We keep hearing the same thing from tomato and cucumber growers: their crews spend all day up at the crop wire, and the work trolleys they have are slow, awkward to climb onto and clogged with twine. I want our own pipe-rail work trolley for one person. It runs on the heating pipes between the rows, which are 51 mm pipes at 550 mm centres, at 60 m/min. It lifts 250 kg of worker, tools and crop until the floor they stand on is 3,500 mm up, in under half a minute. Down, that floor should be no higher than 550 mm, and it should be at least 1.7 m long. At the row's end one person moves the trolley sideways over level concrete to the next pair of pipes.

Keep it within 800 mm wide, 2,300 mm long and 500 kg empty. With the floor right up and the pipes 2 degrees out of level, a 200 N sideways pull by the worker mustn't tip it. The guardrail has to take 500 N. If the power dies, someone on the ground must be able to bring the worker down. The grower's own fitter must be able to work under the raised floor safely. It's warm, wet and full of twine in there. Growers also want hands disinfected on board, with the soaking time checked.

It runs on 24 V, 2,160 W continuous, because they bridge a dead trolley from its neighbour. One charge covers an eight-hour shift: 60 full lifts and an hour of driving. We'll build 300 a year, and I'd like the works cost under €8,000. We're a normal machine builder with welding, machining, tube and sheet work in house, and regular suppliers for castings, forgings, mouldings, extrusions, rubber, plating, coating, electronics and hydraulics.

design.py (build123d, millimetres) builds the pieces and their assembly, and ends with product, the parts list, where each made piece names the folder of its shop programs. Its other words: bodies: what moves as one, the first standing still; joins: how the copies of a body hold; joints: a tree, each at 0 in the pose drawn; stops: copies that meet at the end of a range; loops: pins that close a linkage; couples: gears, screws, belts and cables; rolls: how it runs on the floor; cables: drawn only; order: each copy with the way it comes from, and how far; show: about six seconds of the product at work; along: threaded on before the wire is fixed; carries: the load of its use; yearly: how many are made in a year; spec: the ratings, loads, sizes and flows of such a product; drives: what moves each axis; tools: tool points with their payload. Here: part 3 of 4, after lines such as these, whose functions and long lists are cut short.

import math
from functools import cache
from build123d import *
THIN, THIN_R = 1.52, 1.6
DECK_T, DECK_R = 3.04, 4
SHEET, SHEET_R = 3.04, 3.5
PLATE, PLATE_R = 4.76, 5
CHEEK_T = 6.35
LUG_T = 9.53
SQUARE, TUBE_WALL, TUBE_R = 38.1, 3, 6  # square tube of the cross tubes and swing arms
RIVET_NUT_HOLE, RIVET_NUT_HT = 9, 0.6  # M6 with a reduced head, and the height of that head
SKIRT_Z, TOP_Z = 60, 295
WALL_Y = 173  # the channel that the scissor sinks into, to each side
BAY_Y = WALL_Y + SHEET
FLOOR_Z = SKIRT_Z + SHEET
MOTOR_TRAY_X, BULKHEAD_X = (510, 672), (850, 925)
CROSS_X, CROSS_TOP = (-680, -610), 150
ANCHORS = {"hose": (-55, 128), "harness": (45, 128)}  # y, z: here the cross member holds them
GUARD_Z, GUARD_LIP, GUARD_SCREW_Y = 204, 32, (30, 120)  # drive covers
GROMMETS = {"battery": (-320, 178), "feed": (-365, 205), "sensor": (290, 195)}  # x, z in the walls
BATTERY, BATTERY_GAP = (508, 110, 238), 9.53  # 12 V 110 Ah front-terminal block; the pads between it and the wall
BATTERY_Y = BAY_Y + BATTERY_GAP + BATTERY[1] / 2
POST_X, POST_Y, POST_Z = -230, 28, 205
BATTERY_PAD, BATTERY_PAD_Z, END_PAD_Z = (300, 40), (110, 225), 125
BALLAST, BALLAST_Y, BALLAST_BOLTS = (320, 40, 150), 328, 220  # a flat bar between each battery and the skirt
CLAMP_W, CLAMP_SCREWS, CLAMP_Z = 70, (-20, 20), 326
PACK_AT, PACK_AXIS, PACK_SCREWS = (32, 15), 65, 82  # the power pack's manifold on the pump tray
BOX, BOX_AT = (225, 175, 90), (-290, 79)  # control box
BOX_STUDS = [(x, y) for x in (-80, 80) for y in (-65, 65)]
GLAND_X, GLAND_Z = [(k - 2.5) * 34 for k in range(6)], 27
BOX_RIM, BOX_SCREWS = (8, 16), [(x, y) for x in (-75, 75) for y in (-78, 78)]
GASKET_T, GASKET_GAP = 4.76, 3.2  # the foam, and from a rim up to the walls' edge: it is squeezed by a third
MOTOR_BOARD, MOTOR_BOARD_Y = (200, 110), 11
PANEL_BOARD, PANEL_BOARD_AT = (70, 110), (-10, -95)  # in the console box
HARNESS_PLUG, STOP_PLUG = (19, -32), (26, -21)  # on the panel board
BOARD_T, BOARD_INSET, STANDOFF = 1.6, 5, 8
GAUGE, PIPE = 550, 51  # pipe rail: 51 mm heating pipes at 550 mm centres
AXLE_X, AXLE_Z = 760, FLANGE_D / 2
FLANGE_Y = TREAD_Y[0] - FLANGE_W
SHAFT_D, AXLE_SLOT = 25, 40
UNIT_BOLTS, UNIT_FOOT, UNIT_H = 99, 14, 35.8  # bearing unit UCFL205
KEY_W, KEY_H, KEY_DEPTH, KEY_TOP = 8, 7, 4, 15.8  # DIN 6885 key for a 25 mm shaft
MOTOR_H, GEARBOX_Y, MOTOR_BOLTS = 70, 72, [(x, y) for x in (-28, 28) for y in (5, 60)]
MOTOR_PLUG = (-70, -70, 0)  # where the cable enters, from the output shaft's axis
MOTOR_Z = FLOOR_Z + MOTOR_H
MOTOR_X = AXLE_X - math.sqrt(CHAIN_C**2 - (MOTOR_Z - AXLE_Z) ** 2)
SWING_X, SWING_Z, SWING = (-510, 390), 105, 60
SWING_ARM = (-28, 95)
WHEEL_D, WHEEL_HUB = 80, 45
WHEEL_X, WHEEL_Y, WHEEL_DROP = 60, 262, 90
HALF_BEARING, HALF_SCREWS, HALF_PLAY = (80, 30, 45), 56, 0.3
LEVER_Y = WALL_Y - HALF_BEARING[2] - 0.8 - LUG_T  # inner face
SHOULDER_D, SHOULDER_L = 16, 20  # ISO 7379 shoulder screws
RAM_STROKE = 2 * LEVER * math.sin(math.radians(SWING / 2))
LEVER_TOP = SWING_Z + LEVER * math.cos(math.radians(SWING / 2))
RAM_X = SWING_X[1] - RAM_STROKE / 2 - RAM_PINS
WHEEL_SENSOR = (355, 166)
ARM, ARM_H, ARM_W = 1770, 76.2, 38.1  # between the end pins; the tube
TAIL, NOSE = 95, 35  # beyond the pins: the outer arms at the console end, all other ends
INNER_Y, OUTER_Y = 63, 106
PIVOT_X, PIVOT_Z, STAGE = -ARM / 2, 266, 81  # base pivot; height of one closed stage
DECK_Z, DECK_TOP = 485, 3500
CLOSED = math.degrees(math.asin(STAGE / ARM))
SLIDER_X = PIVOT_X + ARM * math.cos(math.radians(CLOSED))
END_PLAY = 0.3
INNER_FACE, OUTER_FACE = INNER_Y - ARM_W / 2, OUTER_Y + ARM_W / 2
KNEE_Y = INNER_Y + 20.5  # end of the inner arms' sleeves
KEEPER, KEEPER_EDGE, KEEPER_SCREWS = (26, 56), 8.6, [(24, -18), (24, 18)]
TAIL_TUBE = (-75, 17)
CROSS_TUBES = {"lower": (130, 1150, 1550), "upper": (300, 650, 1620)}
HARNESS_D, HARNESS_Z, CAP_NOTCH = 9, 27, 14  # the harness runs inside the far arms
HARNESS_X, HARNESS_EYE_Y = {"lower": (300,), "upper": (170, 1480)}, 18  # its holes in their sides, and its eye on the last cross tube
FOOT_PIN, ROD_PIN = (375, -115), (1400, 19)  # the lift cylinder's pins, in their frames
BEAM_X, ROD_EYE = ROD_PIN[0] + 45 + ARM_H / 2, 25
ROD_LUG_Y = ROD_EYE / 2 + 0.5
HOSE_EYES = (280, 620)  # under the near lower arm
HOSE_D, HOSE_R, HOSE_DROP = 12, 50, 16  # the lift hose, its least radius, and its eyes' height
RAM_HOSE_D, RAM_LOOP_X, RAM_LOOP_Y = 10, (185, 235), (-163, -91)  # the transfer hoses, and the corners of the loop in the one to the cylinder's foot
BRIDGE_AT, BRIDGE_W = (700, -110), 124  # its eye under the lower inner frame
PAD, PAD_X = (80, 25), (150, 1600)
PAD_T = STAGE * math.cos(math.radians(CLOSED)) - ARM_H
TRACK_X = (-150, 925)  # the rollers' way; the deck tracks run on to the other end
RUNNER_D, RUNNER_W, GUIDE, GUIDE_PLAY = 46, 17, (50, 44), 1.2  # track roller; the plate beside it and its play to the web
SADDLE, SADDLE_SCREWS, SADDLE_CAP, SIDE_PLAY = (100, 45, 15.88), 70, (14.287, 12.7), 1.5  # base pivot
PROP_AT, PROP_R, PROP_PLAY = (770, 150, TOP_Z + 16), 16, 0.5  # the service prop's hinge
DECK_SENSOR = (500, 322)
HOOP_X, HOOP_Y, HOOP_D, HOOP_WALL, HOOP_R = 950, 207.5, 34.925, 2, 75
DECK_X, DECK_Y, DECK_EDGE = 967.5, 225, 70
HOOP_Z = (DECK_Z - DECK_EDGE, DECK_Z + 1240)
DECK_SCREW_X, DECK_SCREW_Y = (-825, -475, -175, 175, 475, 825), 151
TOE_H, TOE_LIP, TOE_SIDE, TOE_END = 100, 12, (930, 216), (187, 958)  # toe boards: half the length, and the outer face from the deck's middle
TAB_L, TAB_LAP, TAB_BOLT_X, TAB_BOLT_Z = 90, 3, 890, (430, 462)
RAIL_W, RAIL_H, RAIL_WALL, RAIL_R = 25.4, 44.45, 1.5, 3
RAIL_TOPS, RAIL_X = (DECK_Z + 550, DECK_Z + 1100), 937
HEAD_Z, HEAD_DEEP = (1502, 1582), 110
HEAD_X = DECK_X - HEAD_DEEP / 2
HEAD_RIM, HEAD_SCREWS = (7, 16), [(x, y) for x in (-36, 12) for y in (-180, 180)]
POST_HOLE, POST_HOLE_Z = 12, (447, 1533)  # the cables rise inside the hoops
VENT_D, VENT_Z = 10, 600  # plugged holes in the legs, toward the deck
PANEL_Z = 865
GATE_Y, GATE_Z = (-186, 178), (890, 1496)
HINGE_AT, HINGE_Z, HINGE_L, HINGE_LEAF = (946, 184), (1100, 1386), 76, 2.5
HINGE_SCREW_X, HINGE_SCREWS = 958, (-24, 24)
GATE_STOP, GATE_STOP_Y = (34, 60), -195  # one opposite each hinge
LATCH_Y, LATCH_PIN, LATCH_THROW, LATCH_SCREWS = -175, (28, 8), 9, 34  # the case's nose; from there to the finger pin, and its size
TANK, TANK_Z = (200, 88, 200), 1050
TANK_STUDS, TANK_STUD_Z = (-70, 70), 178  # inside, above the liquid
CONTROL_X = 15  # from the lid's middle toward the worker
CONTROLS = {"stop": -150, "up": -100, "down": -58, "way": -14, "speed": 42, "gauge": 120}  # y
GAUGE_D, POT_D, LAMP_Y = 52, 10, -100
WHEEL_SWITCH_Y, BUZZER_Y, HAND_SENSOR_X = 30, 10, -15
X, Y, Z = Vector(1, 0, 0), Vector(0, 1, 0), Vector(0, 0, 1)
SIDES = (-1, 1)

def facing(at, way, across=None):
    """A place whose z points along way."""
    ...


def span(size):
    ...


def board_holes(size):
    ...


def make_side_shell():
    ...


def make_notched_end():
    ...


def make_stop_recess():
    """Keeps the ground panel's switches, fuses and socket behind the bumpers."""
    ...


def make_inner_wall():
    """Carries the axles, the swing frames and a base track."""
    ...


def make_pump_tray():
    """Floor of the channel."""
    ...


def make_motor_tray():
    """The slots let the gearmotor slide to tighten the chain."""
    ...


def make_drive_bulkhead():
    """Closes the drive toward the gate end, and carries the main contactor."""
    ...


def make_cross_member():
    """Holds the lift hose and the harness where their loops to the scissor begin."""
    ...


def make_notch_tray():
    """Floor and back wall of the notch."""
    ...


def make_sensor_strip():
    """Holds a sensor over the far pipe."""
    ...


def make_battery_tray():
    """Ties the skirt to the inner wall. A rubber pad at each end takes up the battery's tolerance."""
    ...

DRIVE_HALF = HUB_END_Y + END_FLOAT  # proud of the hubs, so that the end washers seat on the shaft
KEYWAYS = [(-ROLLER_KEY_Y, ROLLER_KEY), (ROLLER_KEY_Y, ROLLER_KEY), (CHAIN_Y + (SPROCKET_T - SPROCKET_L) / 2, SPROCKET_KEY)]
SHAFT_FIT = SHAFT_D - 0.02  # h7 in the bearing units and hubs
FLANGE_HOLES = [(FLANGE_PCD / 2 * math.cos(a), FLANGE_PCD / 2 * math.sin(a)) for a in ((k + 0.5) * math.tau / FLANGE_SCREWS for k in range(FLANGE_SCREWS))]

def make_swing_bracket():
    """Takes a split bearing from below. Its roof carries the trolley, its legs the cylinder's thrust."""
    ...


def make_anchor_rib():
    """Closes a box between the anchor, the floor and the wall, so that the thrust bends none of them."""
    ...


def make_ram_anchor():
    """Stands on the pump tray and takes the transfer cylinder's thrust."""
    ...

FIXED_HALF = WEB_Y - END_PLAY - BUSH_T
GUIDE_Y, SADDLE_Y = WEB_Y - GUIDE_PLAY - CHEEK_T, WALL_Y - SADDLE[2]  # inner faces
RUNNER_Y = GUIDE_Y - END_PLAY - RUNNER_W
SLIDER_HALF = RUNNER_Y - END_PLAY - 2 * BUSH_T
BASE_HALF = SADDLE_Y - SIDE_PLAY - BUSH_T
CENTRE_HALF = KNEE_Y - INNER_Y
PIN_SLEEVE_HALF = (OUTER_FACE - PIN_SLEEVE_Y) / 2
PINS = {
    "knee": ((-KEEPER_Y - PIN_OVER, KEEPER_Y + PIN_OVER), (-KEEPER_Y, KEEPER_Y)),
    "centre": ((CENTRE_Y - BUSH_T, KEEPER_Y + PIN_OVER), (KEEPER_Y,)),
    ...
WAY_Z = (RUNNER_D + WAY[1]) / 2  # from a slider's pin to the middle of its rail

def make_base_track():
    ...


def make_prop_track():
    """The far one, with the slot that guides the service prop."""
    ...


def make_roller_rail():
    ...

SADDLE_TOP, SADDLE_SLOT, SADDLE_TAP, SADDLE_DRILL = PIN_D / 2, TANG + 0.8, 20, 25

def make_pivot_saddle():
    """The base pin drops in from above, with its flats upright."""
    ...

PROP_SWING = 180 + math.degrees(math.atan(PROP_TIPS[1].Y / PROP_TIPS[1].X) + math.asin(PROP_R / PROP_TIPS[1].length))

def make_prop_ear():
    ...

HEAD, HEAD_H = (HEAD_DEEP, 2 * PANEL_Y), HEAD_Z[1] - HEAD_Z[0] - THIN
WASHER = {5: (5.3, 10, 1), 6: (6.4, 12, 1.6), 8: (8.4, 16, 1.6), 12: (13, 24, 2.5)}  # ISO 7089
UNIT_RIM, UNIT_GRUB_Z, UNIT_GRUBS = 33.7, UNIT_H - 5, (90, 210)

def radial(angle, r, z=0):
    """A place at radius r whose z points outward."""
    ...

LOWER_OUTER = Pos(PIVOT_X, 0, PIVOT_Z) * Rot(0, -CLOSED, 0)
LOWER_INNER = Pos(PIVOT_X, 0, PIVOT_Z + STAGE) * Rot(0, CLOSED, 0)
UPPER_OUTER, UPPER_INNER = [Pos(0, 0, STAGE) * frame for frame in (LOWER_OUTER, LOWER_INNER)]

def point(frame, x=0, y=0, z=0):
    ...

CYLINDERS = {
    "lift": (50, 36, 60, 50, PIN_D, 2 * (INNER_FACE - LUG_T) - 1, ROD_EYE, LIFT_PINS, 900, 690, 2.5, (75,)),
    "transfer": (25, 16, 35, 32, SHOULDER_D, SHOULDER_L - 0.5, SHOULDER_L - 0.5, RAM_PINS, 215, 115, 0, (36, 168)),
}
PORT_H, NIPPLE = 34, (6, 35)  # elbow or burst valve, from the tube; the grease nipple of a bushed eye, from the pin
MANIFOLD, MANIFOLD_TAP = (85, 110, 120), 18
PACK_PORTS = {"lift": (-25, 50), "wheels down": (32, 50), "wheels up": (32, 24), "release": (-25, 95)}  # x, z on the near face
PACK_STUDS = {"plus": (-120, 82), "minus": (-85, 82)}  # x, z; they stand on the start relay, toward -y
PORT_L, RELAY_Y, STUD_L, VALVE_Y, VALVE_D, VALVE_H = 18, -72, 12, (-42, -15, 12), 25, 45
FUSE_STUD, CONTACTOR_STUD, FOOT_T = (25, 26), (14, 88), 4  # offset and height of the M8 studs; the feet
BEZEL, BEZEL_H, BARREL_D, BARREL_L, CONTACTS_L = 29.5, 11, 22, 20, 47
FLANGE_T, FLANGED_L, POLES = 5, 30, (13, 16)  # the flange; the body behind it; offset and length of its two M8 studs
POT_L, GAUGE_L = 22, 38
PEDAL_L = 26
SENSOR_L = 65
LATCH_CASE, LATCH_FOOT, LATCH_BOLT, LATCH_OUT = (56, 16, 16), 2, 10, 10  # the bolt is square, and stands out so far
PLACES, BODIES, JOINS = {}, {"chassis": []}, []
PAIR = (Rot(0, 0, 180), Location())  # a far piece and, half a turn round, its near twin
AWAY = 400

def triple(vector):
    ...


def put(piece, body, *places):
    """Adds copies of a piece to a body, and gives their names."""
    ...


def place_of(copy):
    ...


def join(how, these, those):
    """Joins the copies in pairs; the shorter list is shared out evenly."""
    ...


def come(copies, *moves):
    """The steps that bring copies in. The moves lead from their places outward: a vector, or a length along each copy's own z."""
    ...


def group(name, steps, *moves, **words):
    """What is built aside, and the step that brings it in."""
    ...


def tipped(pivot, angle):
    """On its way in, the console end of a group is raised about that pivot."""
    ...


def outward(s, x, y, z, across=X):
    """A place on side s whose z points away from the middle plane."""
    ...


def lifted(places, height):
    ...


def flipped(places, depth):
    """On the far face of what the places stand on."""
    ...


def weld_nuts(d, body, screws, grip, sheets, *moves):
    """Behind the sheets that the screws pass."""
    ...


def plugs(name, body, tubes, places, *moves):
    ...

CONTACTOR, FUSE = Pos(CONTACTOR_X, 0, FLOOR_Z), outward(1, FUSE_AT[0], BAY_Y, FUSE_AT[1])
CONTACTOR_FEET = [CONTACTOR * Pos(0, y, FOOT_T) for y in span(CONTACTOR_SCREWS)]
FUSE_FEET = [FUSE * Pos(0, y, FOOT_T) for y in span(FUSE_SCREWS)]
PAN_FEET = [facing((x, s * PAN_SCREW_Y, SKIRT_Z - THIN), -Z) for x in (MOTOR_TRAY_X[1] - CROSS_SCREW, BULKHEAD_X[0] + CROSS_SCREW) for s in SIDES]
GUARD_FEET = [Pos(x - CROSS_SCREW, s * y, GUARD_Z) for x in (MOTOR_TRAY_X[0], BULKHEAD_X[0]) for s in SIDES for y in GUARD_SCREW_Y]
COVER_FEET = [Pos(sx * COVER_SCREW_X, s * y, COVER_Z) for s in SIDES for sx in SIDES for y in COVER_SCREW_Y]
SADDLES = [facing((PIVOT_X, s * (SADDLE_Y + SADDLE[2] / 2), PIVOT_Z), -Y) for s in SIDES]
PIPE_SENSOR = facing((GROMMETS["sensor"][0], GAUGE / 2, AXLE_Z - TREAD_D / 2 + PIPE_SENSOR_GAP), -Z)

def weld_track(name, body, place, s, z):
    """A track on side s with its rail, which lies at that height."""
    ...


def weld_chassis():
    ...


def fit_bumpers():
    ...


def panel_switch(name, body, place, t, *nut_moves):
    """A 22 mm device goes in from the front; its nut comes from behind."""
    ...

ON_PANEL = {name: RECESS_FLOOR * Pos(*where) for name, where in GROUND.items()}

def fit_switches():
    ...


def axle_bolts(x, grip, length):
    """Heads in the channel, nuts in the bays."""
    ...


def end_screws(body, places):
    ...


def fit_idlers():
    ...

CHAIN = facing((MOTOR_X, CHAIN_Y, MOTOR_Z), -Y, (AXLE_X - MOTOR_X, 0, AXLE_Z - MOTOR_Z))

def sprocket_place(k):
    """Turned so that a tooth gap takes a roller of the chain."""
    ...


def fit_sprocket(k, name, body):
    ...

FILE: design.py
def fit_drive():
    key_way = Plane(sprocket_place(1)).x_dir
    sides = [outward(s, AXLE_X, 0, AXLE_Z, key_way) for s in SIDES]
    keys = [sides[1] * facing((SHAFT_D / 2 - KEY_DEPTH, 0, z), X, Z) for z, _ in KEYWAYS]
    steps = come(put("Drive shaft", "drive axle", sides[1])) + come(put("Key 8x7x25", "drive axle", keys[2])) + fit_sprocket(1, "Axle sprocket", "drive axle")
    for s, side in zip(SIDES, sides):
        insert = side * Pos(0, 0, BAY_Y)
        steps += come(put("Bearing unit", "chassis", outward(s, AXLE_X, BAY_Y, AXLE_Z)) + put("Bearing unit ring", "drive axle", insert))
        steps += come(put("Set screw M6x6", "drive axle", *[insert * radial(angle, SHAFT_FIT / 2 + 6, UNIT_GRUB_Z) for angle in UNIT_GRUBS]))
    steps += come(put("Key 8x7x50", "drive axle", *keys[:2]))
    for s, side, name in zip(SIDES, sides, ("near roller", "far roller")):
        roller = come(put("Drive roller", "drive axle", side)) + come(put("Drive flange", "drive axle", side), -AWAY) + come(put("Flange ring", "drive axle", side * Pos(0, 0, FLANGE_Y)), -AWAY)
        screws = flipped([side * Pos(x, y, FLANGE_Y) for x, y in FLANGE_HOLES], 0)
        steps += group(name, roller + come(put("Cap screw M6x35", "drive axle", *screws)), s * AWAY * Y)
    steps = group("drive end", steps + end_screws("drive axle", lifted(sides, DRIVE_HALF)), -AWAY * Z) + axle_bolts(AXLE_X, UNIT_FOOT, 35)
    motor = put("Gearmotor", "chassis", Pos(MOTOR_X, 0, MOTOR_Z)) + put("Gearmotor shaft", "motor shaft", sprocket_place(0))
    steps += group("motor set", come(motor, AWAY * Z) + fit_sprocket(0, "Motor sprocket", "motor shaft"), 30 * Y, AWAY * Z)
    feet = [facing((MOTOR_X + x, y, SKIRT_Z), -Z) for x, y in MOTOR_BOLTS]
    steps += come(put("Washer M8", "chassis", *feet)) + come(put("Bolt M8x16", "chassis", *lifted(feet, WASHER[8][2])))
    steps += [{"put": put("Chain", "chassis", CHAIN), "in_place": "wound"}]  # laid round the sprockets and closed by its connecting link
    steps += come(put("Drive pan", "chassis", Location()), -AWAY) + come(put("Bolt M6x10", "chassis", *PAN_FEET))
    for s, turn in zip(SIDES, (180, 0)):
        steps += come(put("Drive cover", "chassis", Pos(0, 0, GUARD_Z - THIN / 2) * Rot(turn, 0, 0)), 8 * Z, -s * 40 * Y, AWAY * Z)
    return steps + come(put("Button screw M6x10", "chassis", *GUARD_FEET))


SWINGS = {body: Pos(x, 0, SWING_Z) * Rot(0, -SWING, 0) for body, x in zip(("first swing", "second swing"), SWING_X)}
LEVER_X = [x - RAM_STROKE / 2 for x in SWING_X]
WHEELS = {f"{side} wheel of {body}": (body, frame * facing((WHEEL_X, s * WHEEL_Y, -WHEEL_DROP), X)) for body, frame in SWINGS.items() for s, side in zip(SIDES, ("near", "far"))}
RAM_Y = SHOULDER_L / 2 - LEVER_Y
RAM = Pos(RAM_X, RAM_Y, LEVER_TOP)


def fit_swing(body, frame):
    x, lever_way = frame.position.X, Z.rotate(Axis.Y, SWING / 2)
    shaft = put("Swing shaft", body, frame * facing((0, 0, 0), Y))
    levers = put("Swing lever", body, *[frame * outward(s, 0, LEVER_Y, 0, lever_way) for s in SIDES])
    arms = put("Swing arm", body, *[frame * Pos(0, s * WHEEL_Y, 0) for s in SIDES])
    hubs = {wheel: hub for wheel, (swing, hub) in WHEELS.items() if swing == body}
    cheeks = put("Fork cheek", body, *[hub * Pos(0, 0, z) for hub in hubs.values() for z in span(WHEEL_HUB + CHEEK_T)])
    join("weld", levers + arms, shaft)
    join("weld", cheeks, arms)
    down = -AWAY * Plane(frame).z_dir
    steps = come(shaft) + come(levers) + come(arms[:1], -AWAY * Y) + come(arms[1:], AWAY * Y) + come(cheeks, down)
    steps += plugs("Arm plug", body, arms, [place_of(arm) * facing((x, 0, 0), t * X) for arm in arms for t, x in zip(SIDES, SWING_ARM)])
    for wheel, hub in hubs.items():
        steps += come(put("Wheel centre", wheel, hub) + put("Wheel tread", wheel, hub) + put("Wheel bearings", body, hub), down)
    nuts = lifted(hubs.values(), WHEEL_HUB / 2 + CHEEK_T)
    steps += come(put("Bolt M12x80", body, *flipped(nuts, WHEEL_HUB + 2 * CHEEK_T))) + come(put("Lock nut M12", body, *nuts))
    upper, lower = [come(put("Swing bearing", "chassis", *[outward(s, x, WALL_Y - HALF_BEARING[2], SWING_Z, -s * up * X) for s in SIDES]), -AWAY * Z) for up in (1, -1)]
    seats = [facing((x + dx, s * (WALL_Y - HALF_BEARING[2] / 2), SWING_Z - HALF_BEARING[1]), -Z) for s in SIDES for dx in span(HALF_SCREWS)]
    steps = upper + group(body + " set", steps, -AWAY * Z) + lower
    return steps + come(put("Washer M8", "chassis", *seats)) + come(put("Bolt M8x70", "chassis", *lifted(seats, WASHER[8][2])))


def fit_transfer_gear():
    steps = [step for body, frame in SWINGS.items() for step in fit_swing(body, frame)] + wall_sensor(SENSORS[1])
    steps += come(put("Swing link", "link", facing((sum(LEVER_X) / 2, LEVER_Y - END_PLAY, LEVER_TOP), -Y)), 20, AWAY * Z)
    steps += come(put("Link spacer", "link", *[facing((x, LEVER_Y - LUG_T - 2 * END_PLAY, LEVER_TOP), -Y) for x in LEVER_X]), AWAY * Z)
    steps += come(put("Transfer barrel", "transfer barrel", RAM) + put("Transfer rod", "transfer rod", RAM))
    for body, x, s in (("first swing", LEVER_X[0], 1), ("second swing", LEVER_X[1], 1), ("second swing", LEVER_X[1], -1), ("chassis", RAM_X, -1)):
        screw = facing((x, s * LEVER_Y, LEVER_TOP), -s * Y)
        steps += come(put("Shoulder screw", body, screw), 40, AWAY * Z) + come(put("Thin nut M12", body, *flipped([screw], LUG_T)), 9, 40 * X, -s * 9 * Y, AWAY * Z)
    return steps


SENSOR_GAP, SENSOR_NUT = 5, 4  # set by the nuts
SENSORS = [Vector(x, y + SENSOR_GAP, z) for (x, z), y in ((DECK_SENSOR, OUTER_FACE), (WHEEL_SENSOR, LEVER_Y + LUG_T))]  # they face an arm and a lever
PACK, CONTROL_BOX = Pos(*PACK_AT, FLOOR_Z), Pos(*BOX_AT, FLOOR_Z)
GLANDS = [CONTROL_BOX * outward(-1, x, BOX[1] / 2, GLAND_Z) for x in GLAND_X]


def wall_sensor(where):
    (x, y, z), face = where, facing(where, -Y)
    outer, inner = put("Sensor nut", "chassis", outward(1, x, BAY_Y, z), facing((x, WALL_Y, z), -Y))
    return come(put("Proximity sensor", "chassis", face), -SENSOR_L, AWAY * Z) + come([outer], 25, AWAY * Z) + come([inner], WALL_Y - y + 0.5, AWAY * Z)


def fit_board(name, body, box, place, size):
    """The standoffs are pressed into the box's floor, which lies at the place."""
    posts = [place * Pos(x, y, 0) for x, y in board_holes(size)]
    standoffs = put("Standoff", body, *posts)
    join("press", standoffs, box)  # clinched, with closed heads
    return come(standoffs, -AWAY) + come(put(name, body, place * Pos(0, 0, STANDOFF)), 110, AWAY * X) + come(put("Pan screw M3x6", body, *lifted(posts, STANDOFF + BOARD_T)), 110, AWAY * X)


def weld_rim(name, body, box, top):
    """top: the edge of the box's walls."""
    rim_ = put(name, body, top * Pos(0, 0, -GASKET_GAP))
    join("weld", rim_, box)
    return come(rim_)


def lay_gasket(name, body, top):
    gasket = put(name + " gasket", body, top)
    join("glue", gasket, [gasket[0].replace("gasket", "rim")])  # self-adhesive
    return come(gasket, 10, -AWAY * Plane(top).x_dir, AWAY * Z)


def lid_screws(body, top, screws):
    seats = [top * Pos(x, y, THIN) for x, y in screws]
    return come(put("Sealing washer M5", body, *seats)) + come(put("Button screw M5x10", body, *lifted(seats, WASHER[5][2])))


def fit_control_box():
    box, top, feet = put("Control box", "chassis", CONTROL_BOX), CONTROL_BOX * Pos(0, 0, BOX[2]), flipped([CONTROL_BOX * Pos(x, y) for x, y in BOX_STUDS], 0)
    studs = put("Box stud", "chassis", *feet)
    join("weld", studs, box)
    steps = come(box) + come(studs) + weld_rim("Control rim", "chassis", box, top)
    steps += come(put("Gland", "chassis", *GLANDS)) + come(put("Gland nut", "chassis", *flipped(GLANDS, THIN)), 18, AWAY * Z)
    steps += fit_board("Motor board", "chassis", box, CONTROL_BOX * Pos(0, MOTOR_BOARD_Y, 0), MOTOR_BOARD) + lay_gasket("Control", "chassis", top)
    steps += come(put("Control lid", "chassis", top * Pos(0, 0, THIN) * Rot(180, 0, 0)), -AWAY) + lid_screws("chassis", top, BOX_SCREWS)
    return group("control set", steps) + come(put("Washer M6", "chassis", *lifted(feet, SHEET))) + come(put("Lock nut M6", "chassis", *lifted(feet, SHEET + WASHER[6][2])))


def fit_power():
    steps = come(put("Power pack", "chassis", PACK)) + come(put("Bolt M10x16", "chassis", *flipped([PACK * Pos(0, y, 0) for y in span(PACK_SCREWS)], SHEET)))
    steps += come(put("Contactor", "chassis", CONTACTOR)) + come(put("Bolt M6x12", "chassis", *CONTACTOR_FEET))
    steps += come(put("Fuse holder", "chassis", FUSE), 10, AWAY * Z) + come(put("Bolt M6x12", "chassis", *FUSE_FEET), 30, AWAY * Z)
    grommets = [outward(s, x, WALL_Y + SHEET / 2, z) for name, (x, z) in GROMMETS.items() for s in SIDES if s > 0 or name == "battery"]
    steps += come(put("Grommet", "chassis", *grommets), -45, AWAY * Z)
    hose, *cables = [facing((CROSS_X[1] - SHEET / 2, *where), -X) for where in ANCHORS.values()] + [facing((MOTOR_TRAY_X[0] + SHEET / 2, MOTOR_PLUG[1], MOTOR_Z), -X)]
    steps += come(put("Hose grommet", "chassis", hose) + put("Cable grommet", "chassis", *cables), 45, AWAY * Z)
    strip = Pos(PIPE_SENSOR.position.X, GAUGE / 2, FLOOR_Z)
    steps += come(put("Pipe sensor", "chassis", PIPE_SENSOR)) + come(put("Sensor nut", "chassis", strip, *flipped([strip], SHEET)))
    return steps + fit_control_box()


def weld_frame(body, frame, arm, y, tail, sleeves, tubes):
    """Two arms at +-y. sleeves: the piece at each pivot; tubes: the piece and its x, z."""
    arms = put(arm, body, frame * Pos(0, -y, 0), frame * Pos(0, y, 0) * Rot(180, 0, 0))
    across, stubs, bushes = [], [], []
    for x, piece in zip((0, ARM / 2, ARM), sleeves):
        if piece == "Pin sleeve":
            stubs += put(piece, body, *[frame * outward(s, x, OUTER_FACE - PIN_SLEEVE_HALF, 0) for s in SIDES])
            join("weld", stubs[-2:], arms)
        elif piece == "Centre sleeve":
            stubs += put(piece, body, *[frame * outward(s, x, y, 0) for s in SIDES])
            join("weld", stubs[-2:], arms)
            bushes += [(frame * facing((x, s * y + t * CENTRE_HALF, 0), t * Y), stub) for s, stub in zip(SIDES, stubs[-2:]) for t in SIDES]
        else:
            across += put(piece, body, frame * outward(1, x, 0, 0))
            half = {"Base sleeve": BASE_HALF, "Fixed sleeve": FIXED_HALF, "Slider sleeve": SLIDER_HALF, "Knee sleeve": KNEE_Y}[piece]
            bushes += [(frame * outward(s, x, half, 0), across[-1]) for s in SIDES]
    across += [put(piece, body, frame * Pos(x, 0, z) * Rot(0, 0, 90))[0] for piece, x, z in tubes]
    for one in arms:
        join("weld", across, [one])
    caps = put("Arm cap", body, *[frame * facing((x, s * y, 0), t * X, t * Y) for s in SIDES for t, x in zip(SIDES, (-tail, ARM + NOSE))])
    join("weld", caps, arms)
    pressed = put("Bush", body, *[place for place, _ in bushes])
    join("press", pressed, [sleeve_ for _, sleeve_ in bushes])
    fittings = come(pressed, 20, -AWAY * Z)
    if body in ("lower outer", "upper inner"):  # the harness's way through the far arm
        fittings += come(put("Grommet", body, *[frame * facing((x, y - (ARM_W - TUBE_WALL) / 2, 0), -Y) for x in HARNESS_X[body.split()[0]]]), 10, -AWAY * Z)
    if body == "lower outer":
        fittings += come(put("Cap grommet", body, place_of(caps[-1]) * Pos(0, -HARNESS_Z, -SHEET / 2)))
    return arms, come(arms[:1]) + come(across, AWAY * Y) + come(arms[1:], AWAY * Y) + come(stubs) + come(caps), fittings


def lock_pin(piece, kind, body, place, way=AWAY, draw=AWAY):
    """A pin with its keepers and their screws. Between the arms they come in along way, and the pin is then pushed home by draw."""
    faces = [place * (Pos(0, 0, z) if z > 0 else Pos(0, 0, z) * Rot(180, 0, 0)) for z in PINS[kind][1]]
    screws = [face * Pos(x, y, PLATE) for face in faces for x, y in KEEPER_SCREWS]
    steps, length = [], 12
    if kind in ("knee", "centre"):  # the lugs are tapped, the tubes have rivet nuts
        nuts, length = put("Rivet nut", body, *lifted(screws, -PLATE - RIVET_NUT_HT)), 20
        join("crimp", nuts, [f"{body.capitalize()} arm-{1 + (screw.position.Y > 0)}" for screw in screws])
        steps = come(nuts)
    steps += come(put(piece, body, place), draw, way) + come(put("Keeper", body, *faces), 6 * Plane(place).x_dir, 12, way)
    return steps + come(put(f"Bolt M6x{length}", body, *screws), length + 0.3, way)

def centre_pins(body, frame):
    return [step for s in SIDES for step in lock_pin("Centre pin", "centre", body, frame * outward(s, ARM / 2, 0, 0))]


FOOT_AT, ROD_AT = point(LOWER_INNER, FOOT_PIN[0], 0, FOOT_PIN[1]), point(UPPER_OUTER, ROD_PIN[0], 0, ROD_PIN[1])
LIFT_WAY = (ROD_AT - FOOT_AT).normalized()
LIFT = Location(Plane(FOOT_AT, x_dir=LIFT_WAY, z_dir=LIFT_WAY.cross(Y)))
BRIDGE = LOWER_INNER * facing((BRIDGE_AT[0], 0, BRIDGE_AT[1]), X)
HARNESS_EYE = UPPER_INNER * facing((CROSS_TUBES["upper"][-1], HARNESS_EYE_Y, SQUARE / 2 + HOSE_DROP), X, -Y)


def lower_stage():
    arms, welds, bushes = weld_frame("lower inner", LOWER_INNER, "Lower inner arm", INNER_Y, NOSE, ("Knee sleeve", "Centre sleeve", "Slider sleeve"), [("Cross tube", x, 0) for x in CROSS_TUBES["lower"]])
    lugs = put("Foot lug", "lower inner", *[LOWER_INNER * facing((FOOT_PIN[0], s * (INNER_FACE - LUG_T / 2), FOOT_PIN[1]), -Y) for s in SIDES])
    bridge = put("Hose bridge", "lower inner", BRIDGE)
    join("weld", lugs, arms)
    join("weld", bridge, arms)
    steps = group("lower inner frame", welds + come(lugs, -AWAY * Z) + come(bridge, -AWAY * Z) + bushes + come(put("Hose grommet", "lower inner", BRIDGE), 10, -AWAY * Z))
    arms, welds, bushes = weld_frame("lower outer", LOWER_OUTER, "Lower outer arm", OUTER_Y, TAIL, ("Base sleeve", "Pin sleeve", "Pin sleeve"), [("Tail tube", *TAIL_TUBE)])
    eyes = put("Hose eye", "lower outer", *[LOWER_OUTER * facing((x, -OUTER_Y, -ARM_H / 2 - HOSE_DROP), X) for x in HOSE_EYES])
    pads = put("Rest pad", "lower outer", *[LOWER_OUTER * Pos(x, s * OUTER_Y, ARM_H / 2) for s in SIDES for x in PAD_X])
    join("weld", eyes, arms[:1])
    join("glue", pads, arms)
    grommets = put("Hose grommet", "lower outer", *map(place_of, eyes))
    return steps + group("lower outer frame", welds + come(eyes, -AWAY * Z) + bushes + come(pads) + come(grommets, 10, -AWAY * Z), -100 * X, -AWAY * Z) + centre_pins("lower outer", LOWER_OUTER)


def upper_stage():
    tubes = [("Tail tube", *TAIL_TUBE), ("Lift beam", BEAM_X, ROD_PIN[1])]
    _, welds, bushes = weld_frame("upper outer", UPPER_OUTER, "Upper outer arm", OUTER_Y, TAIL, ("Pin sleeve", "Pin sleeve", "Slider sleeve"), tubes)
    lugs = put("Rod lug", "upper outer", *[UPPER_OUTER * facing((ROD_PIN[0], s * (ROD_LUG_Y + LUG_T / 2), ROD_PIN[1]), -Y) for s in SIDES])
    join("weld", lugs, ["Lift beam-1"])
    steps = group("upper outer frame", welds + come(lugs, -60 * Plane(UPPER_OUTER).x_dir, AWAY * Z) + bushes)
    _, welds, bushes = weld_frame("upper inner", UPPER_INNER, "Upper inner arm", INNER_Y, NOSE, ("Fixed sleeve", "Centre sleeve", "Knee sleeve"), [("Cross tube", x, 0) for x in CROSS_TUBES["upper"]])
    eye = put("Hose eye", "upper inner", HARNESS_EYE)
    join("weld", eye, [f"Cross tube-{len(PLACES['Cross tube'])}"])
    inner = welds + come(eye, AWAY * Z) + bushes + come(put("Cable grommet", "upper inner", HARNESS_EYE), 10, AWAY * Z)
    tilt = 20
    way = -ARM * X.rotate(Axis.Y, CLOSED + tilt)
    return steps + group("upper inner frame", inner, way, turn=tipped(point(UPPER_INNER, ARM / 2), tilt)) + centre_pins("upper outer", UPPER_OUTER)


DECK_PIVOT_Z = PIVOT_Z + 2 * STAGE
SLIDERS = {"base slider": PIVOT_Z, "deck slider": DECK_PIVOT_Z}
DECK_SCREWS = {s: [Pos(x, s * DECK_SCREW_Y, DECK_Z) for x in DECK_SCREW_X] for s in SIDES}


def fit_scissor():
    steps = group("lower stage", lower_stage()) + group("upper stage", upper_stage())
    steps += lock_pin("Knee pin", "knee", "upper outer", UPPER_OUTER * outward(-1, 0, 0, 0)) + lock_pin("Knee pin", "knee", "lower outer", LOWER_OUTER * outward(-1, ARM, 0, 0, -X))
    steps += come(put("Lift barrel", "lift barrel", LIFT) + put("Lift rod", "lift rod", LIFT), -3 * AWAY * LIFT_WAY)
    steps += lock_pin("Foot pin", "foot", "lower inner", LOWER_INNER * outward(-1, FOOT_PIN[0], 0, FOOT_PIN[1], -X), -AWAY * Z)
    rod_pin = UPPER_OUTER * outward(-1, ROD_PIN[0], 0, ROD_PIN[1])
    steps += lock_pin("Rod pin", "rod", "upper outer", rod_pin, AWAY * Z, 50)
    steps += come(put("Base pin", "chassis", outward(1, PIVOT_X, 0, PIVOT_Z)) + put("Fixed pin", "deck", outward(1, PIVOT_X, 0, DECK_PIVOT_Z, Z)))
    for slider, z in SLIDERS.items():
        steps += come(put("Slider pin", slider, outward(1, SLIDER_X, 0, z, Z)))
        for s, side in zip(SIDES, ("near", "far")):
            body, seat = f"{side} roller of {slider}", facing((SLIDER_X, s * RUNNER_Y, z), -s * Y)
            roller, bush = put("Track roller", body, seat * Pos(0, 0, -RUNNER_W)), put("Bush", body, seat)
            join("press", bush, roller)
            steps += group(body + " set", come(roller) + come(bush), s * AWAY * Y) + come(put("Guide plate", slider, outward(s, SLIDER_X, GUIDE_Y, z)))
    # With its fixed end raised a little, the scissor rolls into the open ends of the base tracks, and is then let down into the saddles
    steps = fit_prop() + group("scissor", steps, (TRACK_X[0] - SLIDER_X - GUIDE[0]) * X, 2 * AWAY * Z, turn=tipped(point(LOWER_INNER, ARM), 2))
    caps = [Pos(saddle.position + (SADDLE_TOP + SADDLE_CAP[1] / 2) * Z) for saddle in SADDLES]
    steps += come(put("Saddle cap", "chassis", *caps), 30 * Z, 100 * X, AWAY * Z)
    steps += come(put("Cap screw M8x25", "chassis", *[cap * Pos(x, 0, SADDLE_CAP[1] / 2) for cap in caps for x in span(SADDLE_SCREWS)]))
    return steps + fit_deck_tracks() + wall_sensor(SENSORS[0])


def fit_prop():
    """The lock nut is set so that the prop falls by its weight."""
    head = facing(Vector(PROP_AT) - (LUG_T / 2 + PROP_PLAY + CHEEK_T) * Y, -Y)
    steps = come(put("Service prop", "prop", facing(PROP_AT, -Y) * Rot(0, 0, -PROP_SWING)), AWAY * Z) + come(put("Bolt M12x40", "chassis", head))
    return steps + come(put("Lock nut M12", "chassis", *flipped([head], LUG_T + 2 * (PROP_PLAY + CHEEK_T))))


def fit_deck_tracks():
    steps = []
    for s, turn in zip(SIDES, PAIR[::-1]):
        track, rail = weld_track("Deck track", "deck", Pos(0, s * WALL_Y, DECK_PIVOT_Z) * turn, s, DECK_PIVOT_Z + WAY_Z)
        steps += group(track[0].lower() + " set", come(track) + weld_nuts(8, "deck", DECK_SCREWS[s], DECK_T + PLATE, track, -s * AWAY * Y) + rail, s * AWAY * Y)
    return steps + end_screws("deck", [outward(s, PIVOT_X, WALL_Y, DECK_PIVOT_Z) for s in SIDES])


BATTERIES = [Pos(0, s * BATTERY_Y, FLOOR_Z) for s in SIDES]


def fit_batteries():
    screws = [outward(s, x, BAY_Y + SHEET, CLAMP_Z) for s in SIDES for x in CLAMP_SCREWS]
    pads = put("Battery pad", "chassis", *[outward(s, 0, BAY_Y, z) for s in SIDES for z in BATTERY_PAD_Z])
    join("glue", pads, ["Inner wall-1", "Inner wall-2"])
    end_pads = put("Rest pad", "chassis", *[facing((t * (BATTERY[0] / 2 + PAD_T), s * BATTERY_Y, END_PAD_Z), -t * X) for s in SIDES for t in SIDES])
    join("glue", end_pads, ["Battery tray-1", "Battery tray-2"])
    bars = put("Ballast bar", "chassis", *[Pos(0, s * BALLAST_Y, FLOOR_Z) for s in SIDES])
    feet = [Pos(x, s * BALLAST_Y, FLOOR_Z) for s in SIDES for x in span(BALLAST_BOLTS)]
    ballast = come(bars[:1], 60 * Y, AWAY * Z) + come(bars[1:], -60 * Y, AWAY * Z) + come(put("Bolt M10x16", "chassis", *flipped(feet, SHEET)))
    steps = ballast + [step for pad in pads + end_pads for step in come([pad], 20, AWAY * Z)] + come(put("Battery", "chassis", *BATTERIES)) + come(put("Battery clamp", "chassis", *PAIR))
    steps += come(put("Washer M6", "chassis", *screws)) + come(put("Bolt M6x16", "chassis", *lifted(screws, WASHER[6][2])))
    steps += come(put("Lock nut M6", "chassis", *flipped(screws, 2 * SHEET)), 10, -AWAY * X)
    covers = put("Battery cover", "chassis", *PAIR)
    for s, cover in zip(SIDES, covers):
        steps += come([cover], 5 * Z, s * AWAY * Y)
    return steps + come(put("Button screw M6x10", "chassis", *COVER_FEET))


PEDAL = Pos(0, 0, DECK_Z)
HEADS = [turn * Pos(HEAD_X, 0, HEAD_Z[0]) for turn in PAIR]
HEAD_TOPS = lifted(HEADS, HEAD_H)
CONSOLE = {name: HEAD_TOPS[0] * Pos(-CONTROL_X, -y, THIN) for name, y in CONTROLS.items()}
WHEEL_SWITCH = HEADS[0] * facing((HEAD_DEEP / 2, -WHEEL_SWITCH_Y, HEAD_H / 2), X, Z)
BUZZER = HEADS[0] * facing((-HEAD_DEEP / 2, -BUZZER_Y, HEAD_H / 2), -X)
TIMER_LAMP = HEADS[1] * facing((-HEAD_DEEP / 2, LAMP_Y, HEAD_H / 2), -X)
HAND_SENSOR = HEADS[1] * facing((HAND_SENSOR_X, 0, -SENSOR_NUT - 0.5), -Z)
PANEL = HEADS[0] * Pos(*PANEL_BOARD_AT)
LATCH = facing((DECK_X, LATCH_Y, HINGE_Z[1]), X, -Y)


def fit_deck():
    pedal = come(put("Foot switch", "deck", PEDAL) + put("Foot switch cap", "deck", PEDAL)) + come(put("Foot switch nut", "deck", *flipped([PEDAL], DECK_T)))
    deck = put("Deck", "deck", PEDAL)
    boards = put("Side toe board", "deck", *[turn * Pos(0, TOE_SIDE[1], DECK_Z) for turn in PAIR])
    boards += put("End toe board", "deck", Pos(-TOE_END[1], 0, DECK_Z) * Rot(0, 0, 90))
    join("weld", boards, deck)
    steps = group("deck set", come(deck) + come(boards) + pedal)
    return steps + come(put("Button screw M8x16", "deck", *DECK_SCREWS[-1], *DECK_SCREWS[1]))


def fit_guardrail():
    hoops = put("Hoop", "deck", *[turn * Pos(HOOP_X, 0, 0) for turn in PAIR])
    rails = put("Rail", "deck", *[Pos(0, s * HOOP_Y, top - RAIL_H / 2) for s in SIDES for top in RAIL_TOPS])
    tabs = put("Post tab", "deck", *[turn * outward(-1, HOOP_X + TAB_LAP, -s * (DECK_Y + PLATE / 2), sum(TAB_BOLT_Z) / 2) for turn in PAIR for s in SIDES])
    boxes = put("Console box", "deck", HEADS[0]) + put("Timer box", "deck", HEADS[1])
    panel = put("End panel", "deck", facing((-DECK_X, 0, (PANEL_Z + HEAD_Z[0]) / 2), X))
    stops = put("Gate stop", "deck", *[facing((DECK_X, GATE_STOP_Y, z), X) for z in HINGE_Z])
    tie = put("Foot tie", "deck", facing((DECK_X, 0, sum(TAB_BOLT_Z) / 2), X))
    for these, those in ((rails, hoops[:1]), (rails, hoops[1:]), (tabs, hoops), (boxes, hoops), (panel, hoops[:1]), (panel, boxes[:1]), (stops + tie, hoops[1:])):
        join("weld", these, those)  # TIG
    steps = come(hoops[:1]) + come(rails, AWAY * X) + come(hoops[1:], AWAY * X)
    for s, box, top, pair in zip(SIDES, boxes, HEAD_TOPS, (tabs[:2], tabs[2:])):
        steps += come(pair, s * AWAY * X) + group(box.lower() + " set", come([box]) + weld_rim("Head rim", "deck", [box], top), s * AWAY * X)
    steps += come(panel, -AWAY) + come(stops + tie, AWAY * X)
    vents = put("Hole plug", "deck", *[facing((sx * (HOOP_X - HOOP_D / 2), s * HOOP_Y, VENT_Z), -sx * X) for sx in SIDES for s in SIDES])
    join("snap", vents, hoops)
    steps += come(vents) + plugs("Hoop plug", "deck", hoops, [facing((sx * HOOP_X, s * HOOP_Y, HOOP_Z[0]), -Z) for sx in SIDES for s in SIDES])
    for name, z in zip(("Post grommet", "Box grommet"), POST_HOLE_Z):
        liners = [facing((sx * HOOP_X, s * HOOP_Y, z), -s * Y, Z) for sx in SIDES for s in SIDES]
        steps += come(put(name, "deck", *liners), 26, AWAY * Z / 4, AWAY * X / 2)
    bolts = [outward(s, sx * TAB_BOLT_X, DECK_Y + PLATE, z) for s in SIDES for sx in SIDES for z in TAB_BOLT_Z]
    return group("guardrail", steps) + come(put("Button screw M8x20", "deck", *bolts)) + come(put("Lock nut M8", "deck", *flipped(bolts, PLATE + DECK_T)), 16, -60 * Z)


def fit_gate():
    hinges = [Pos(*HINGE_AT, z) for z in HINGE_Z]
    fixed, moving = put("Hinge post leaf", "deck", *hinges), put("Hinge gate leaf", "gate", *hinges)
    join("weld", fixed, ["Hoop-2"])
    steps = [step for unit in zip(fixed, moving) for step in come(unit, -20 * Y, AWAY * X)]
    gate = put("Gate", "gate", facing((DECK_X, sum(GATE_Y) / 2, sum(GATE_Z) / 2), -X, -Y))
    pins = [facing((DECK_X - THIN, y, TANK_Z + TANK_STUD_Z), -X) for y in TANK_STUDS]
    studs = put("Weld stud", "gate", *pins)
    join("weld", studs, gate)
    back_x = DECK_X - 2 * THIN
    back, tank = put("Tank back", "gate", facing((back_x, 0, TANK_Z), X)), put("Dip tank", "gate", facing((back_x - TANK[1], 0, TANK_Z + TANK[2] / 2), X))
    join("weld", tank, back)
    steps += group("gate set", come(gate) + come(studs), -AWAY * X, 2 * AWAY * Z)
    screws = [facing((HINGE_SCREW_X, GATE_Y[1] - THIN, z + dz), -Y) for z in HINGE_Z for dz in HINGE_SCREWS]
    steps += come(put("Lock nut M5", "gate", *flipped(screws, THIN + HINGE_LEAF)), AWAY * X) + come(put("Button screw M5x10", "gate", *screws), 11, -AWAY * X)
    screws = [LATCH * facing((-LATCH_PIN[0], y, -THIN), -Z) for y in span(LATCH_SCREWS)]
    steps += come(put("Latch case", "gate", LATCH) + put("Latch bolt", "latch bolt", LATCH)) + come(put("Button screw M5x10", "gate", *screws))
    steps += come(put("Lock nut M5", "gate", *flipped(screws, THIN + LATCH_FOOT)))
    steps += group("tank set", come(back) + come(tank, -AWAY), -AWAY * X)
    return steps + come(put("Washer M6", "gate", *lifted(pins, THIN)), 20, 80 * Z, -AWAY * X) + come(put("Dome nut M6", "gate", *lifted(pins, THIN + WASHER[6][2])), 20, 80 * Z, -AWAY * X)


def close_head(name, top, controls=()):
    """The lid gets its controls on the bench."""
    lid = group(name.lower() + " set", come(put(name, "deck", top * Pos(0, 0, THIN))) + list(controls), 55 * Z, -AWAY * Plane(top).x_dir)
    return lay_gasket("Head", "deck", top) + lid + lid_screws("deck", top, HEAD_SCREWS)


def fit_controls():
    steps = fit_board("Panel board", "deck", ["Console box-1"], PANEL, PANEL_BOARD) + panel_switch("Selector", "deck", WHEEL_SWITCH, THIN, CONTACTS_L, AWAY * Z)
    steps += panel_switch("Buzzer", "deck", BUZZER, THIN, CONTACTS_L, AWAY * Z)
    names = {"stop": "Stop button", "up": "Push button", "down": "Push button", "way": "Selector"}
    controls = [step for key, name in names.items() for step in panel_switch(name, "deck", CONSOLE[key], THIN)]
    pot = CONSOLE["speed"] * Pos(0, 0, -THIN)
    controls += come(put("Speed pot", "deck", pot), -AWAY) + come(put("Thin nut M10", "deck", CONSOLE["speed"])) + come(put("Speed knob", "deck", pot))
    join("press", ["Speed knob-1"], ["Speed pot-1"])  # its collet is drawn tight
    controls += come(put("Gauge", "deck", CONSOLE["gauge"])) + come(put("Gauge nut", "deck", *flipped([CONSOLE["gauge"]], THIN)))
    steps += close_head("Console lid", HEAD_TOPS[0], controls) + panel_switch("Timer lamp", "deck", TIMER_LAMP, THIN, CONTACTS_L, AWAY * Z)
    floor = HEADS[1] * Pos(HAND_SENSOR_X, 0, THIN)
    steps += come(put("Hand sensor", "deck", HAND_SENSOR), -AWAY) + come(put("Sensor nut", "deck", floor)) + come(put("Sensor nut", "deck", *flipped([floor], THIN)), 20, -AWAY * X)
    return steps + close_head("Timer lid", HEAD_TOPS[1])


ORDER = (weld_chassis() + fit_bumpers() + fit_switches() + fit_idlers() + fit_power() + fit_drive() + fit_transfer_gear()
         + fit_scissor() + fit_batteries() + fit_deck() + fit_guardrail() + fit_controls() + fit_gate())


# ======================================================================== cables and hoses
# Their ties, lugs, plugs and hose ends are left undrawn
RED, BLACK, GREY = "red plastic", "black rubber", "grey plastic"


def route(radius, *legs):
    """A run through corners that are rounded to the radius. Each leg is a body and its corners."""
    corners = [(body, Vector(p)) for body, *points in legs for p in points]
    ways = [(b - a).normalized() for (_, a), (_, b) in zip(corners, corners[1:])]
    through = [(*corners[0], ways[0])]
    for (body, corner), before, after in zip(corners[1:], ways, ways[1:]):
        back = radius * math.tan(math.radians(before.get_angle(after)) / 2)
        if (corner - before * back - through[-1][1]).dot(before) > 1:
            through.append((body, corner - before * back, before))
        through.append((body, corner + after * back, after))
    if (corners[-1][1] - through[-1][1]).dot(ways[-1]) < 1:
        through.pop()
    return through + [(*corners[-1], ways[-1])]


def cable(d, finish, through):
    return {"d": d, "finish": finish, "through": [[body, triple(at), triple(way)] for body, at, way in through]}


def lead(d, finish, *legs):
    return cable(d, finish, route(3.3 * d, *legs))


def hairpin(body, start, end, length):
    """A free loop of that length. It leaves start, the last point of a run, and comes back the other way into end, the first of the next."""
    (_, a, out), (_, b, back) = start, end
    behind = (a - b).dot(out)
    straight = (length - behind - math.pi * (b + out * behind - a).length / 2) / 2
    p, q = a + out * straight, b - back * (straight + behind)
    return [(body, p, out)] * (straight > 0) + [(body, (p + q + out * (q - p).length) / 2, (q - p).normalized()), (body, q, back)]


def on_chassis(d, finish, *corners):
    return lead(d, finish, ("chassis", *corners))


def at(vector, **moved):
    """The point with some of x, y, z changed."""
    return Vector(*[moved.get(axis, v) for axis, v in zip("xyz", vector)])


def terminal(place, x=0, y=0):
    """On the back of a 22 mm device."""
    return point(place, x, y, -CONTACTS_L)


def leave_box(gland, y, shift=0):
    """From the motor board's terminals through a gland, and on to y."""
    plug = point(GLANDS[gland], shift, 0, MOTOR_BOARD[1] / 2 - MOTOR_BOARD_Y - BOX[1] / 2 - TERMINAL_IN)
    return at(plug, z=FLOOR_Z + STANDOFF + BOARD_T + 7), point(GLANDS[gland], shift, 0, -16), at(plug, y=y)


def stud(name, offset):
    x, z = PACK_STUDS[name]
    return point(PACK, x, RELAY_Y - STUD_L + 4.5, z) + offset


def port(name):
    x, z = PACK_PORTS[name]
    return point(PACK, x, -MANIFOLD[1] / 2 - PORT_L, z)


def pole(name, s, way):
    """On the side of the upper or lower stud of the main switch or the charge socket."""
    return point(ON_PANEL[name], 0, s * POLES[0], 5 - FLANGED_L - POLES[1]) + 6.5 * way


TERMINAL_IN = 6
DUCT_Y, DUCT_Z = (149, 160), GUARD_Z + 7  # the cables to the ground panel are tied along the walls, under the tracks


def battery_cables():
    """16 mm2. The far battery's outer post is plus, the near one's is minus."""
    inner, outer = [[point(battery, POST_X - 9, s * t * POST_Y, POST_Z + 9) for s, battery in zip(SIDES, BATTERIES)] for t in SIDES]
    (gx, gz), (fx, fz) = GROMMETS["battery"], GROMMETS["feed"]
    fuse_in, fuse_out = [point(FUSE, s * (FUSE_STUD[0] + 6.5), 0, FUSE_STUD[1] - 5) for s in SIDES]
    switch_in, switch_out, jack = pole("Main switch", 1, Y), pole("Main switch", -1, -Z), pole("Charge socket", -1, -Z)
    contact_in, contact_out = [point(CONTACTOR, 0, s * (CONTACTOR_STUD[0] + 6.5), CONTACTOR_STUD[1] - 5) for s in (1, -1)]
    plus, minus, jack_end = stud("plus", -6.5 * Y + 6.5 * Z), stud("minus", 6.5 * Z + 2 * Y), stud("minus", -7 * Y + 6.5 * Z)
    near, wall = -DUCT_Y[0], -DUCT_Y[1]
    return [
        on_chassis(9, BLACK, inner[1], at(inner[1], x=gx - 6), at(inner[1], x=gx - 6, z=gz - 4), at(inner[0], x=gx - 6, z=gz - 4), at(inner[0], x=gx - 6), inner[0]),
        on_chassis(9, RED, outer[1], at(outer[1], x=-505), at(fuse_in, x=-505), fuse_in),
        on_chassis(9, RED, fuse_out, at(fuse_out, x=fx - 20), (fx + 15, DUCT_Y[1], fz), (-250, DUCT_Y[1], DUCT_Z), at(switch_in, y=DUCT_Y[1], z=DUCT_Z), switch_in),
        on_chassis(9, RED, switch_out, at(switch_out, z=138), at(contact_in, y=70), contact_in),
        on_chassis(9, RED, contact_out, at(contact_out, y=wall), at(contact_out, y=wall, z=DUCT_Z), at(plus, y=wall, z=DUCT_Z), plus),
        on_chassis(9, BLACK, outer[0], at(outer[0], x=gx + 6), at(outer[0], x=gx + 6, z=gz + 4), at(minus, x=gx + 6, z=gz + 4), at(minus, z=gz + 4), minus),
        on_chassis(9, RED, pole("Main switch", 1, -Y), pole("Charge socket", 1, Y)),
        on_chassis(9, BLACK, jack, at(jack, z=130), at(jack, y=near, z=130), at(jack, y=near, z=DUCT_Z), at(jack_end, y=near, z=DUCT_Z), jack_end),
    ]


def panel_wires():
    """Behind the ground panel. The 5-core cable from the motor board is split at the raise key."""
    key, button, stop_fuse, fuse = [terminal(ON_PANEL[name]) for name in ("Raise key", "Stop button", "Stop fuse", "Control fuse")]
    feed, coil, back = pole("Main switch", -1, -X), point(CONTACTOR, 24, -16, 62), -14 * X
    duct = (-sum(DUCT_Y) / 2, DUCT_Z + 12)
    start = leave_box(1, duct[0])
    links = ((fuse + 4 * Z, stop_fuse - 4 * Z), (fuse - 4 * Y, key + 5 * Y), (stop_fuse + 4 * Z, button + 4 * Z), (button - 4 * Z, key - 5 * Y))
    return [
        on_chassis(7.5, GREY, *start, at(start[-1], z=duct[1]), (850, *duct), at(key, x=870, y=-60), at(key, x=885), key),
        on_chassis(3, RED, feed, feed + back, fuse + 4 * Y + back - 6 * X, fuse + 4 * Y),
        *[on_chassis(3, RED, a, a + back, b + back, b) for a, b in links],
        on_chassis(3, GREY, key - 5 * Z, key - (5, 0, 12), at(coil, x=key.X, y=key.Y / 2 - 10, z=coil.Z + 18), coil),
    ]


def chassis_cables():
    plus, minus = stud("plus", -6.5 * Z), stud("minus", -6.5 * Z)
    valve, plug = point(PACK, -VALVE_D / 2, VALVE_Y[0], MANIFOLD[2] + VALVE_H / 2), point(Pos(MOTOR_X, 0, MOTOR_Z), *MOTOR_PLUG)
    floor, (gx, gz) = FLOOR_Z + 6, GROMMETS["sensor"]
    cables = [
        on_chassis(6, RED, *leave_box(4, -104, -3.2), at(plus, y=-104, z=90), at(plus, z=112), plus),
        on_chassis(6, BLACK, *leave_box(4, -96, 3.2), (-170, -96, 80), at(minus, y=-96, z=80), at(minus, z=108), minus),
        on_chassis(7, GREY, *leave_box(2, -113), (-55, -113, 90), (-20, -84, 90), at(valve, x=-20, y=-84), at(valve, x=-20), valve),
        on_chassis(10, BLACK, *leave_box(5, plug.Y), (-140, plug.Y, floor), (230, plug.Y, floor), at(plug, x=295), plug),
    ]
    backs = [face + SENSOR_L * Y for face in SENSORS]
    ends = [[(gx + dx, y, gz), at(back, y=y), back] for dx, y, back in zip((5, 0), (225, 231), backs)]
    back = point(PIPE_SENSOR, 0, 0, -SENSOR_L)
    for dx, y, end in zip((-4.2, 0, 4.2), (-92, -86.5, -81), (*ends, [(gx - 5, 245, gz), at(back, z=gz), back])):
        x = gx - 1.2 * dx
        cables.append(on_chassis(4, BLACK, *leave_box(3, y, dx), (-235, y, floor), (220, y, floor), (x + 22, y, 150), (x + 22, 60, 150), (x, 135, 178), (x, 158, gz), *end))
    release, knob, over = port("release"), point(ON_PANEL["Lowering knob"], 0, 0, -20), GUARD_Z + 4
    return cables + [on_chassis(5, BLACK, release, at(release, y=-78), at(release, x=370, y=-78), (450, -78, over), (480, -78, over), (540, -137, over), (860, -137, over), at(knob, x=905), knob)]


def up_the_leg(x, s, d):
    """Square in at the foot of a hoop's leg on side s, and square out into its head box. A thick cable bends on the leg's far wall."""
    (low, high), y = POST_HOLE_Z, s * (HOOP_Y + max(0, 3.3 * d - HOOP_D / 2 - 2))
    return [Vector(x, y, low), Vector(x, y, high)]


BOARD_TOP = HEAD_Z[0] + STANDOFF + BOARD_T
# Free lengths of the loops, each well over the span that it bridges with the deck at the top
HARNESS_LOOPS = {"base": 450, "knee": 370}  # spans 385 and 175
HOSE_LOOPS = {"base": 480, "centre": 460}  # spans 390 and 410


def harness():
    """7 x 1 mm2, a drag-chain cable, inside the far arms. It is tied at each grommet, and hangs free between them:
    in a loop at the base pivot and round the knee, and under the deck pivot, where its span shortens as the deck rises."""
    (entry,), (out, again), radius = HARNESS_X["lower"], HARNESS_X["upper"], 3.3 * HARNESS_D
    y, z = ANCHORS["harness"]
    leg = up_the_leg(-HOOP_X, 1, HARNESS_D)
    floor = route(radius, ("chassis", *leave_box(0, -70), (-436, -70, z), (-436, y, z), (CROSS_X[1], y, z)))
    lower = route(radius, ("lower outer", *[point(LOWER_OUTER, *p) for p in ((entry - 70, 56, 0), (entry - 40, 56, 0), (entry + 23, OUTER_Y, 0), (entry + 140, OUTER_Y, -HARNESS_Z), (ARM + NOSE, OUTER_Y, -HARNESS_Z))]))
    inside = ((again + 55, 3, 8), (again - 21, INNER_Y, 0), (again - 140, INNER_Y, HARNESS_Z), (out + 140, INNER_Y, HARNESS_Z), (out + 21, INNER_Y, 0), (out - 45, 12, 0))
    upper = route(radius, ("upper inner", point(HARNESS_EYE), point(HARNESS_EYE, 0, 0, -35), *[point(UPPER_INNER, *p) for p in inside]))
    under = ("upper inner", point(UPPER_INNER, 0, 0, -30), -Plane(UPPER_INNER).x_dir)
    deck = route(radius, ("deck", at(leg[0], y=80), *leg, at(leg[1], y=165), point(PANEL, *HARNESS_PLUG, STANDOFF + BOARD_T + 9)))
    return cable(HARNESS_D, GREY, floor + hairpin("lower outer", floor[-1], lower[0], HARNESS_LOOPS["base"]) + lower
                 + hairpin("lower outer", lower[-1], upper[0], HARNESS_LOOPS["knee"]) + upper + [under] + deck)


def deck_cables():
    """Under the deck they keep between the arms whose noses swing up to it, and cross only behind the hoops' legs."""
    under, pedal, d = DECK_Z - DECK_T - 3, point(PEDAL, -36, 0, -PEDAL_L / 2 - 4), 4.5
    wires = BOARD_TOP + 1.6
    edge = PANEL.position.Y - PANEL_BOARD[1] / 2 + 8
    lamp, sensor = terminal(TIMER_LAMP), point(HAND_SENSOR, 0, 0, -SENSOR_L)
    far = up_the_leg(HOOP_X, -1, d)
    starts = ([pedal, pedal - 40 * X],
              [lamp - 4 * Z, at(lamp - 4 * Z, x=HOOP_X), at(far[1], y=-165), *far[::-1], at(far[0], y=-150), (HOOP_X, -110, under), (HOOP_X, -63, under), (-100, -63, under)])
    cables = [lead(3, BLACK, ("deck", sensor, sensor + 12 * Z, at(sensor + 12 * Z, x=925, y=-40), at(lamp + 4 * Z, x=925), lamp + 4 * Z))]
    for start, y, dx, finish in zip(starts, (-16, -26), (-d / 2, d / 2), (BLACK, GREY)):
        low, high = up_the_leg(dx - HOOP_X, -1, d)
        x = PANEL.position.X - 17 + dx
        cables.append(lead(d, finish, ("deck", *start, (-200, y, under), at(low, y=y, z=under), at(low, y=-110, z=under), at(low, y=-150), low, high,
                                       at(high, y=-165), (x, -110, wires + 1), (x, edge, wires + 1))))
    for dx, name in zip((6, 2, -2), ("up", "down", "way")):
        start = terminal(CONSOLE[name]) + dx * X
        cables.append(lead(3, GREY, ("deck", start, at(start, z=wires), at(start, y=edge, z=wires))))
    start, plug = terminal(CONSOLE["stop"]) - 6 * X, point(PANEL, *STOP_PLUG, STANDOFF + BOARD_T + 9)
    cables.append(lead(4, GREY, ("deck", start, at(start, z=plug.Z), at(plug, y=-60), plug)))
    for start in (point(CONSOLE["speed"], -10, -4, -THIN - POT_L), point(CONSOLE["gauge"], 0, 0, -GAUGE_L)):
        cables.append(lead(3, GREY, ("deck", start, at(start, z=BOARD_TOP))))
    for start, way, z, core, finish in ((terminal(WHEEL_SWITCH), 11, wires, 3, GREY), (terminal(BUZZER) - 4 * Z, -8, wires + 7, 2, RED), (terminal(BUZZER) + 4 * Z, -12, wires + 5, 2, BLACK)):
        corner = start + way * X
        cables.append(lead(core, finish, ("deck", start, corner, at(corner, z=z), at(corner, y=edge, z=z))))
    return cables


def charger_lead():
    centre, turns = Vector(DECK_X - 30, 10, TANK_Z + 150), range(-2, 23)
    spokes = [Y.rotate(Axis.X, 45 * k) for k in turns]
    return {"d": 8, "finish": BLACK, "through": [["gate", triple(centre + (-1.3 * k, 62 * s.Y, (92 - k) * s.Z)), triple((0, -62 * s.Z, (92 - k) * s.Y))] for k, s in zip(turns, spokes)]}


def hoses():
    """The lift hose is DN 6, compact, for 350 bar. It is tied in each eye and hangs free between them: in a loop at the base pivot,
    in a hairpin from the lower outer arm to the lower inner frame, and round the cylinder's foot, from which it unwinds as the deck rises.
    The transfer hoses are DN 5, thermoplastic, with 90 degree ends. The one to the cylinder's foot lies in a level loop under the barrel."""
    lift, down, up = port("lift"), port("wheels down"), port("wheels up")
    base, head = [point(RAM, x, 0, -CYLINDERS["transfer"][2] / 2 - PORT_H) for x in CYLINDERS["transfer"][-1]]
    (y, z), valve, wrap = ANCHORS["hose"], CYLINDERS["lift"][-1][0] - 10.5, HOSE_R + 2
    floor = route(HOSE_R, ("chassis", lift, at(lift, y=-OUTER_Y - 4), (-360, -OUTER_Y - 4, lift.Z), (-420, -OUTER_Y, z), (-550, y, z), (CROSS_X[1], y, z)))
    arm = route(HOSE_R, ("lower outer", *[point(LOWER_OUTER, x, -OUTER_Y, -ARM_H / 2 - HOSE_DROP) for x in HOSE_EYES]))
    bridge = route(HOSE_R, ("lower inner", point(BRIDGE), point(BRIDGE, 0, 0, -30), point(LOWER_INNER, FOOT_PIN[0] + 125, 0, FOOT_PIN[1] - 22)))
    barrel = route(wrap, ("lift barrel", point(LIFT, -wrap, 0, 0), point(LIFT, -wrap, 0, wrap), point(LIFT, valve, 0, wrap)))
    (neck, turn), (back, out) = RAM_LOOP_X, RAM_LOOP_Y
    bight = [(*corner, down.Z) for corner in ((down.X, out), (turn, out), (turn, back), (neck, back))]
    return [
        cable(HOSE_D, BLACK, floor + hairpin("lower outer", floor[-1], arm[0], HOSE_LOOPS["base"]) + arm + hairpin("lower inner", arm[-1], bridge[0], HOSE_LOOPS["centre"]) + bridge + barrel),
        lead(RAM_HOSE_D, BLACK, ("chassis", down, *bight, at(base, z=down.Z)), ("transfer barrel", base)),
        lead(RAM_HOSE_D, BLACK, ("chassis", up, at(up, y=head.Y), at(head, z=up.Z)), ("transfer barrel", head)),
    ]


if __name__ == "__main__":
    assembly = Compound(children=[
        *[place * make_inner_wall() for place in PLACES["Inner wall"]],  # Inner wall
        *[place * make_pump_tray() for place in PLACES["Pump tray"]],  # Pump tray
        *[place * make_motor_tray() for place in PLACES["Motor tray"]],  # Motor tray
        *[place * make_drive_bulkhead() for place in PLACES["Drive bulkhead"]],  # Drive bulkhead
        *[place * make_notch_tray() for place in PLACES["Notch tray"]],  # Notch tray
        *[place * make_swing_bracket() for place in PLACES["Swing bracket"]],  # Swing bracket
        *[place * make_sensor_strip() for place in PLACES["Sensor strip"]],  # Sensor strip
        *[place * make_base_track() for place in PLACES["Base track"]],  # Base track
        *[place * make_prop_track() for place in PLACES["Prop track"]],  # Prop track
        *[place * make_roller_rail() for place in PLACES["Roller rail"]],  # Roller rail
        *[place * make_prop_ear() for place in PLACES["Prop ear"]],  # Prop ear
        *[place * make_pivot_saddle() for place in PLACES["Pivot saddle"]],  # Pivot saddle
        *[place * make_cross_member() for place in PLACES["Cross member"]],  # Cross member
        *[place * make_ram_anchor() for place in PLACES["Ram anchor"]],  # Ram anchor
        *[place * make_anchor_rib() for place in PLACES["Anchor rib"]],  # Anchor rib
        *[place * make_stop_recess() for place in PLACES["Stop recess"]],  # Stop recess
        *[place * make_battery_tray() for place in PLACES["Battery tray"]],  # Battery tray
        *[place * make_side_shell() for place in PLACES["Side shell"]],  # Side shell
        *[place * make_notched_end() for place in PLACES["Notched end"]],  # Notched end
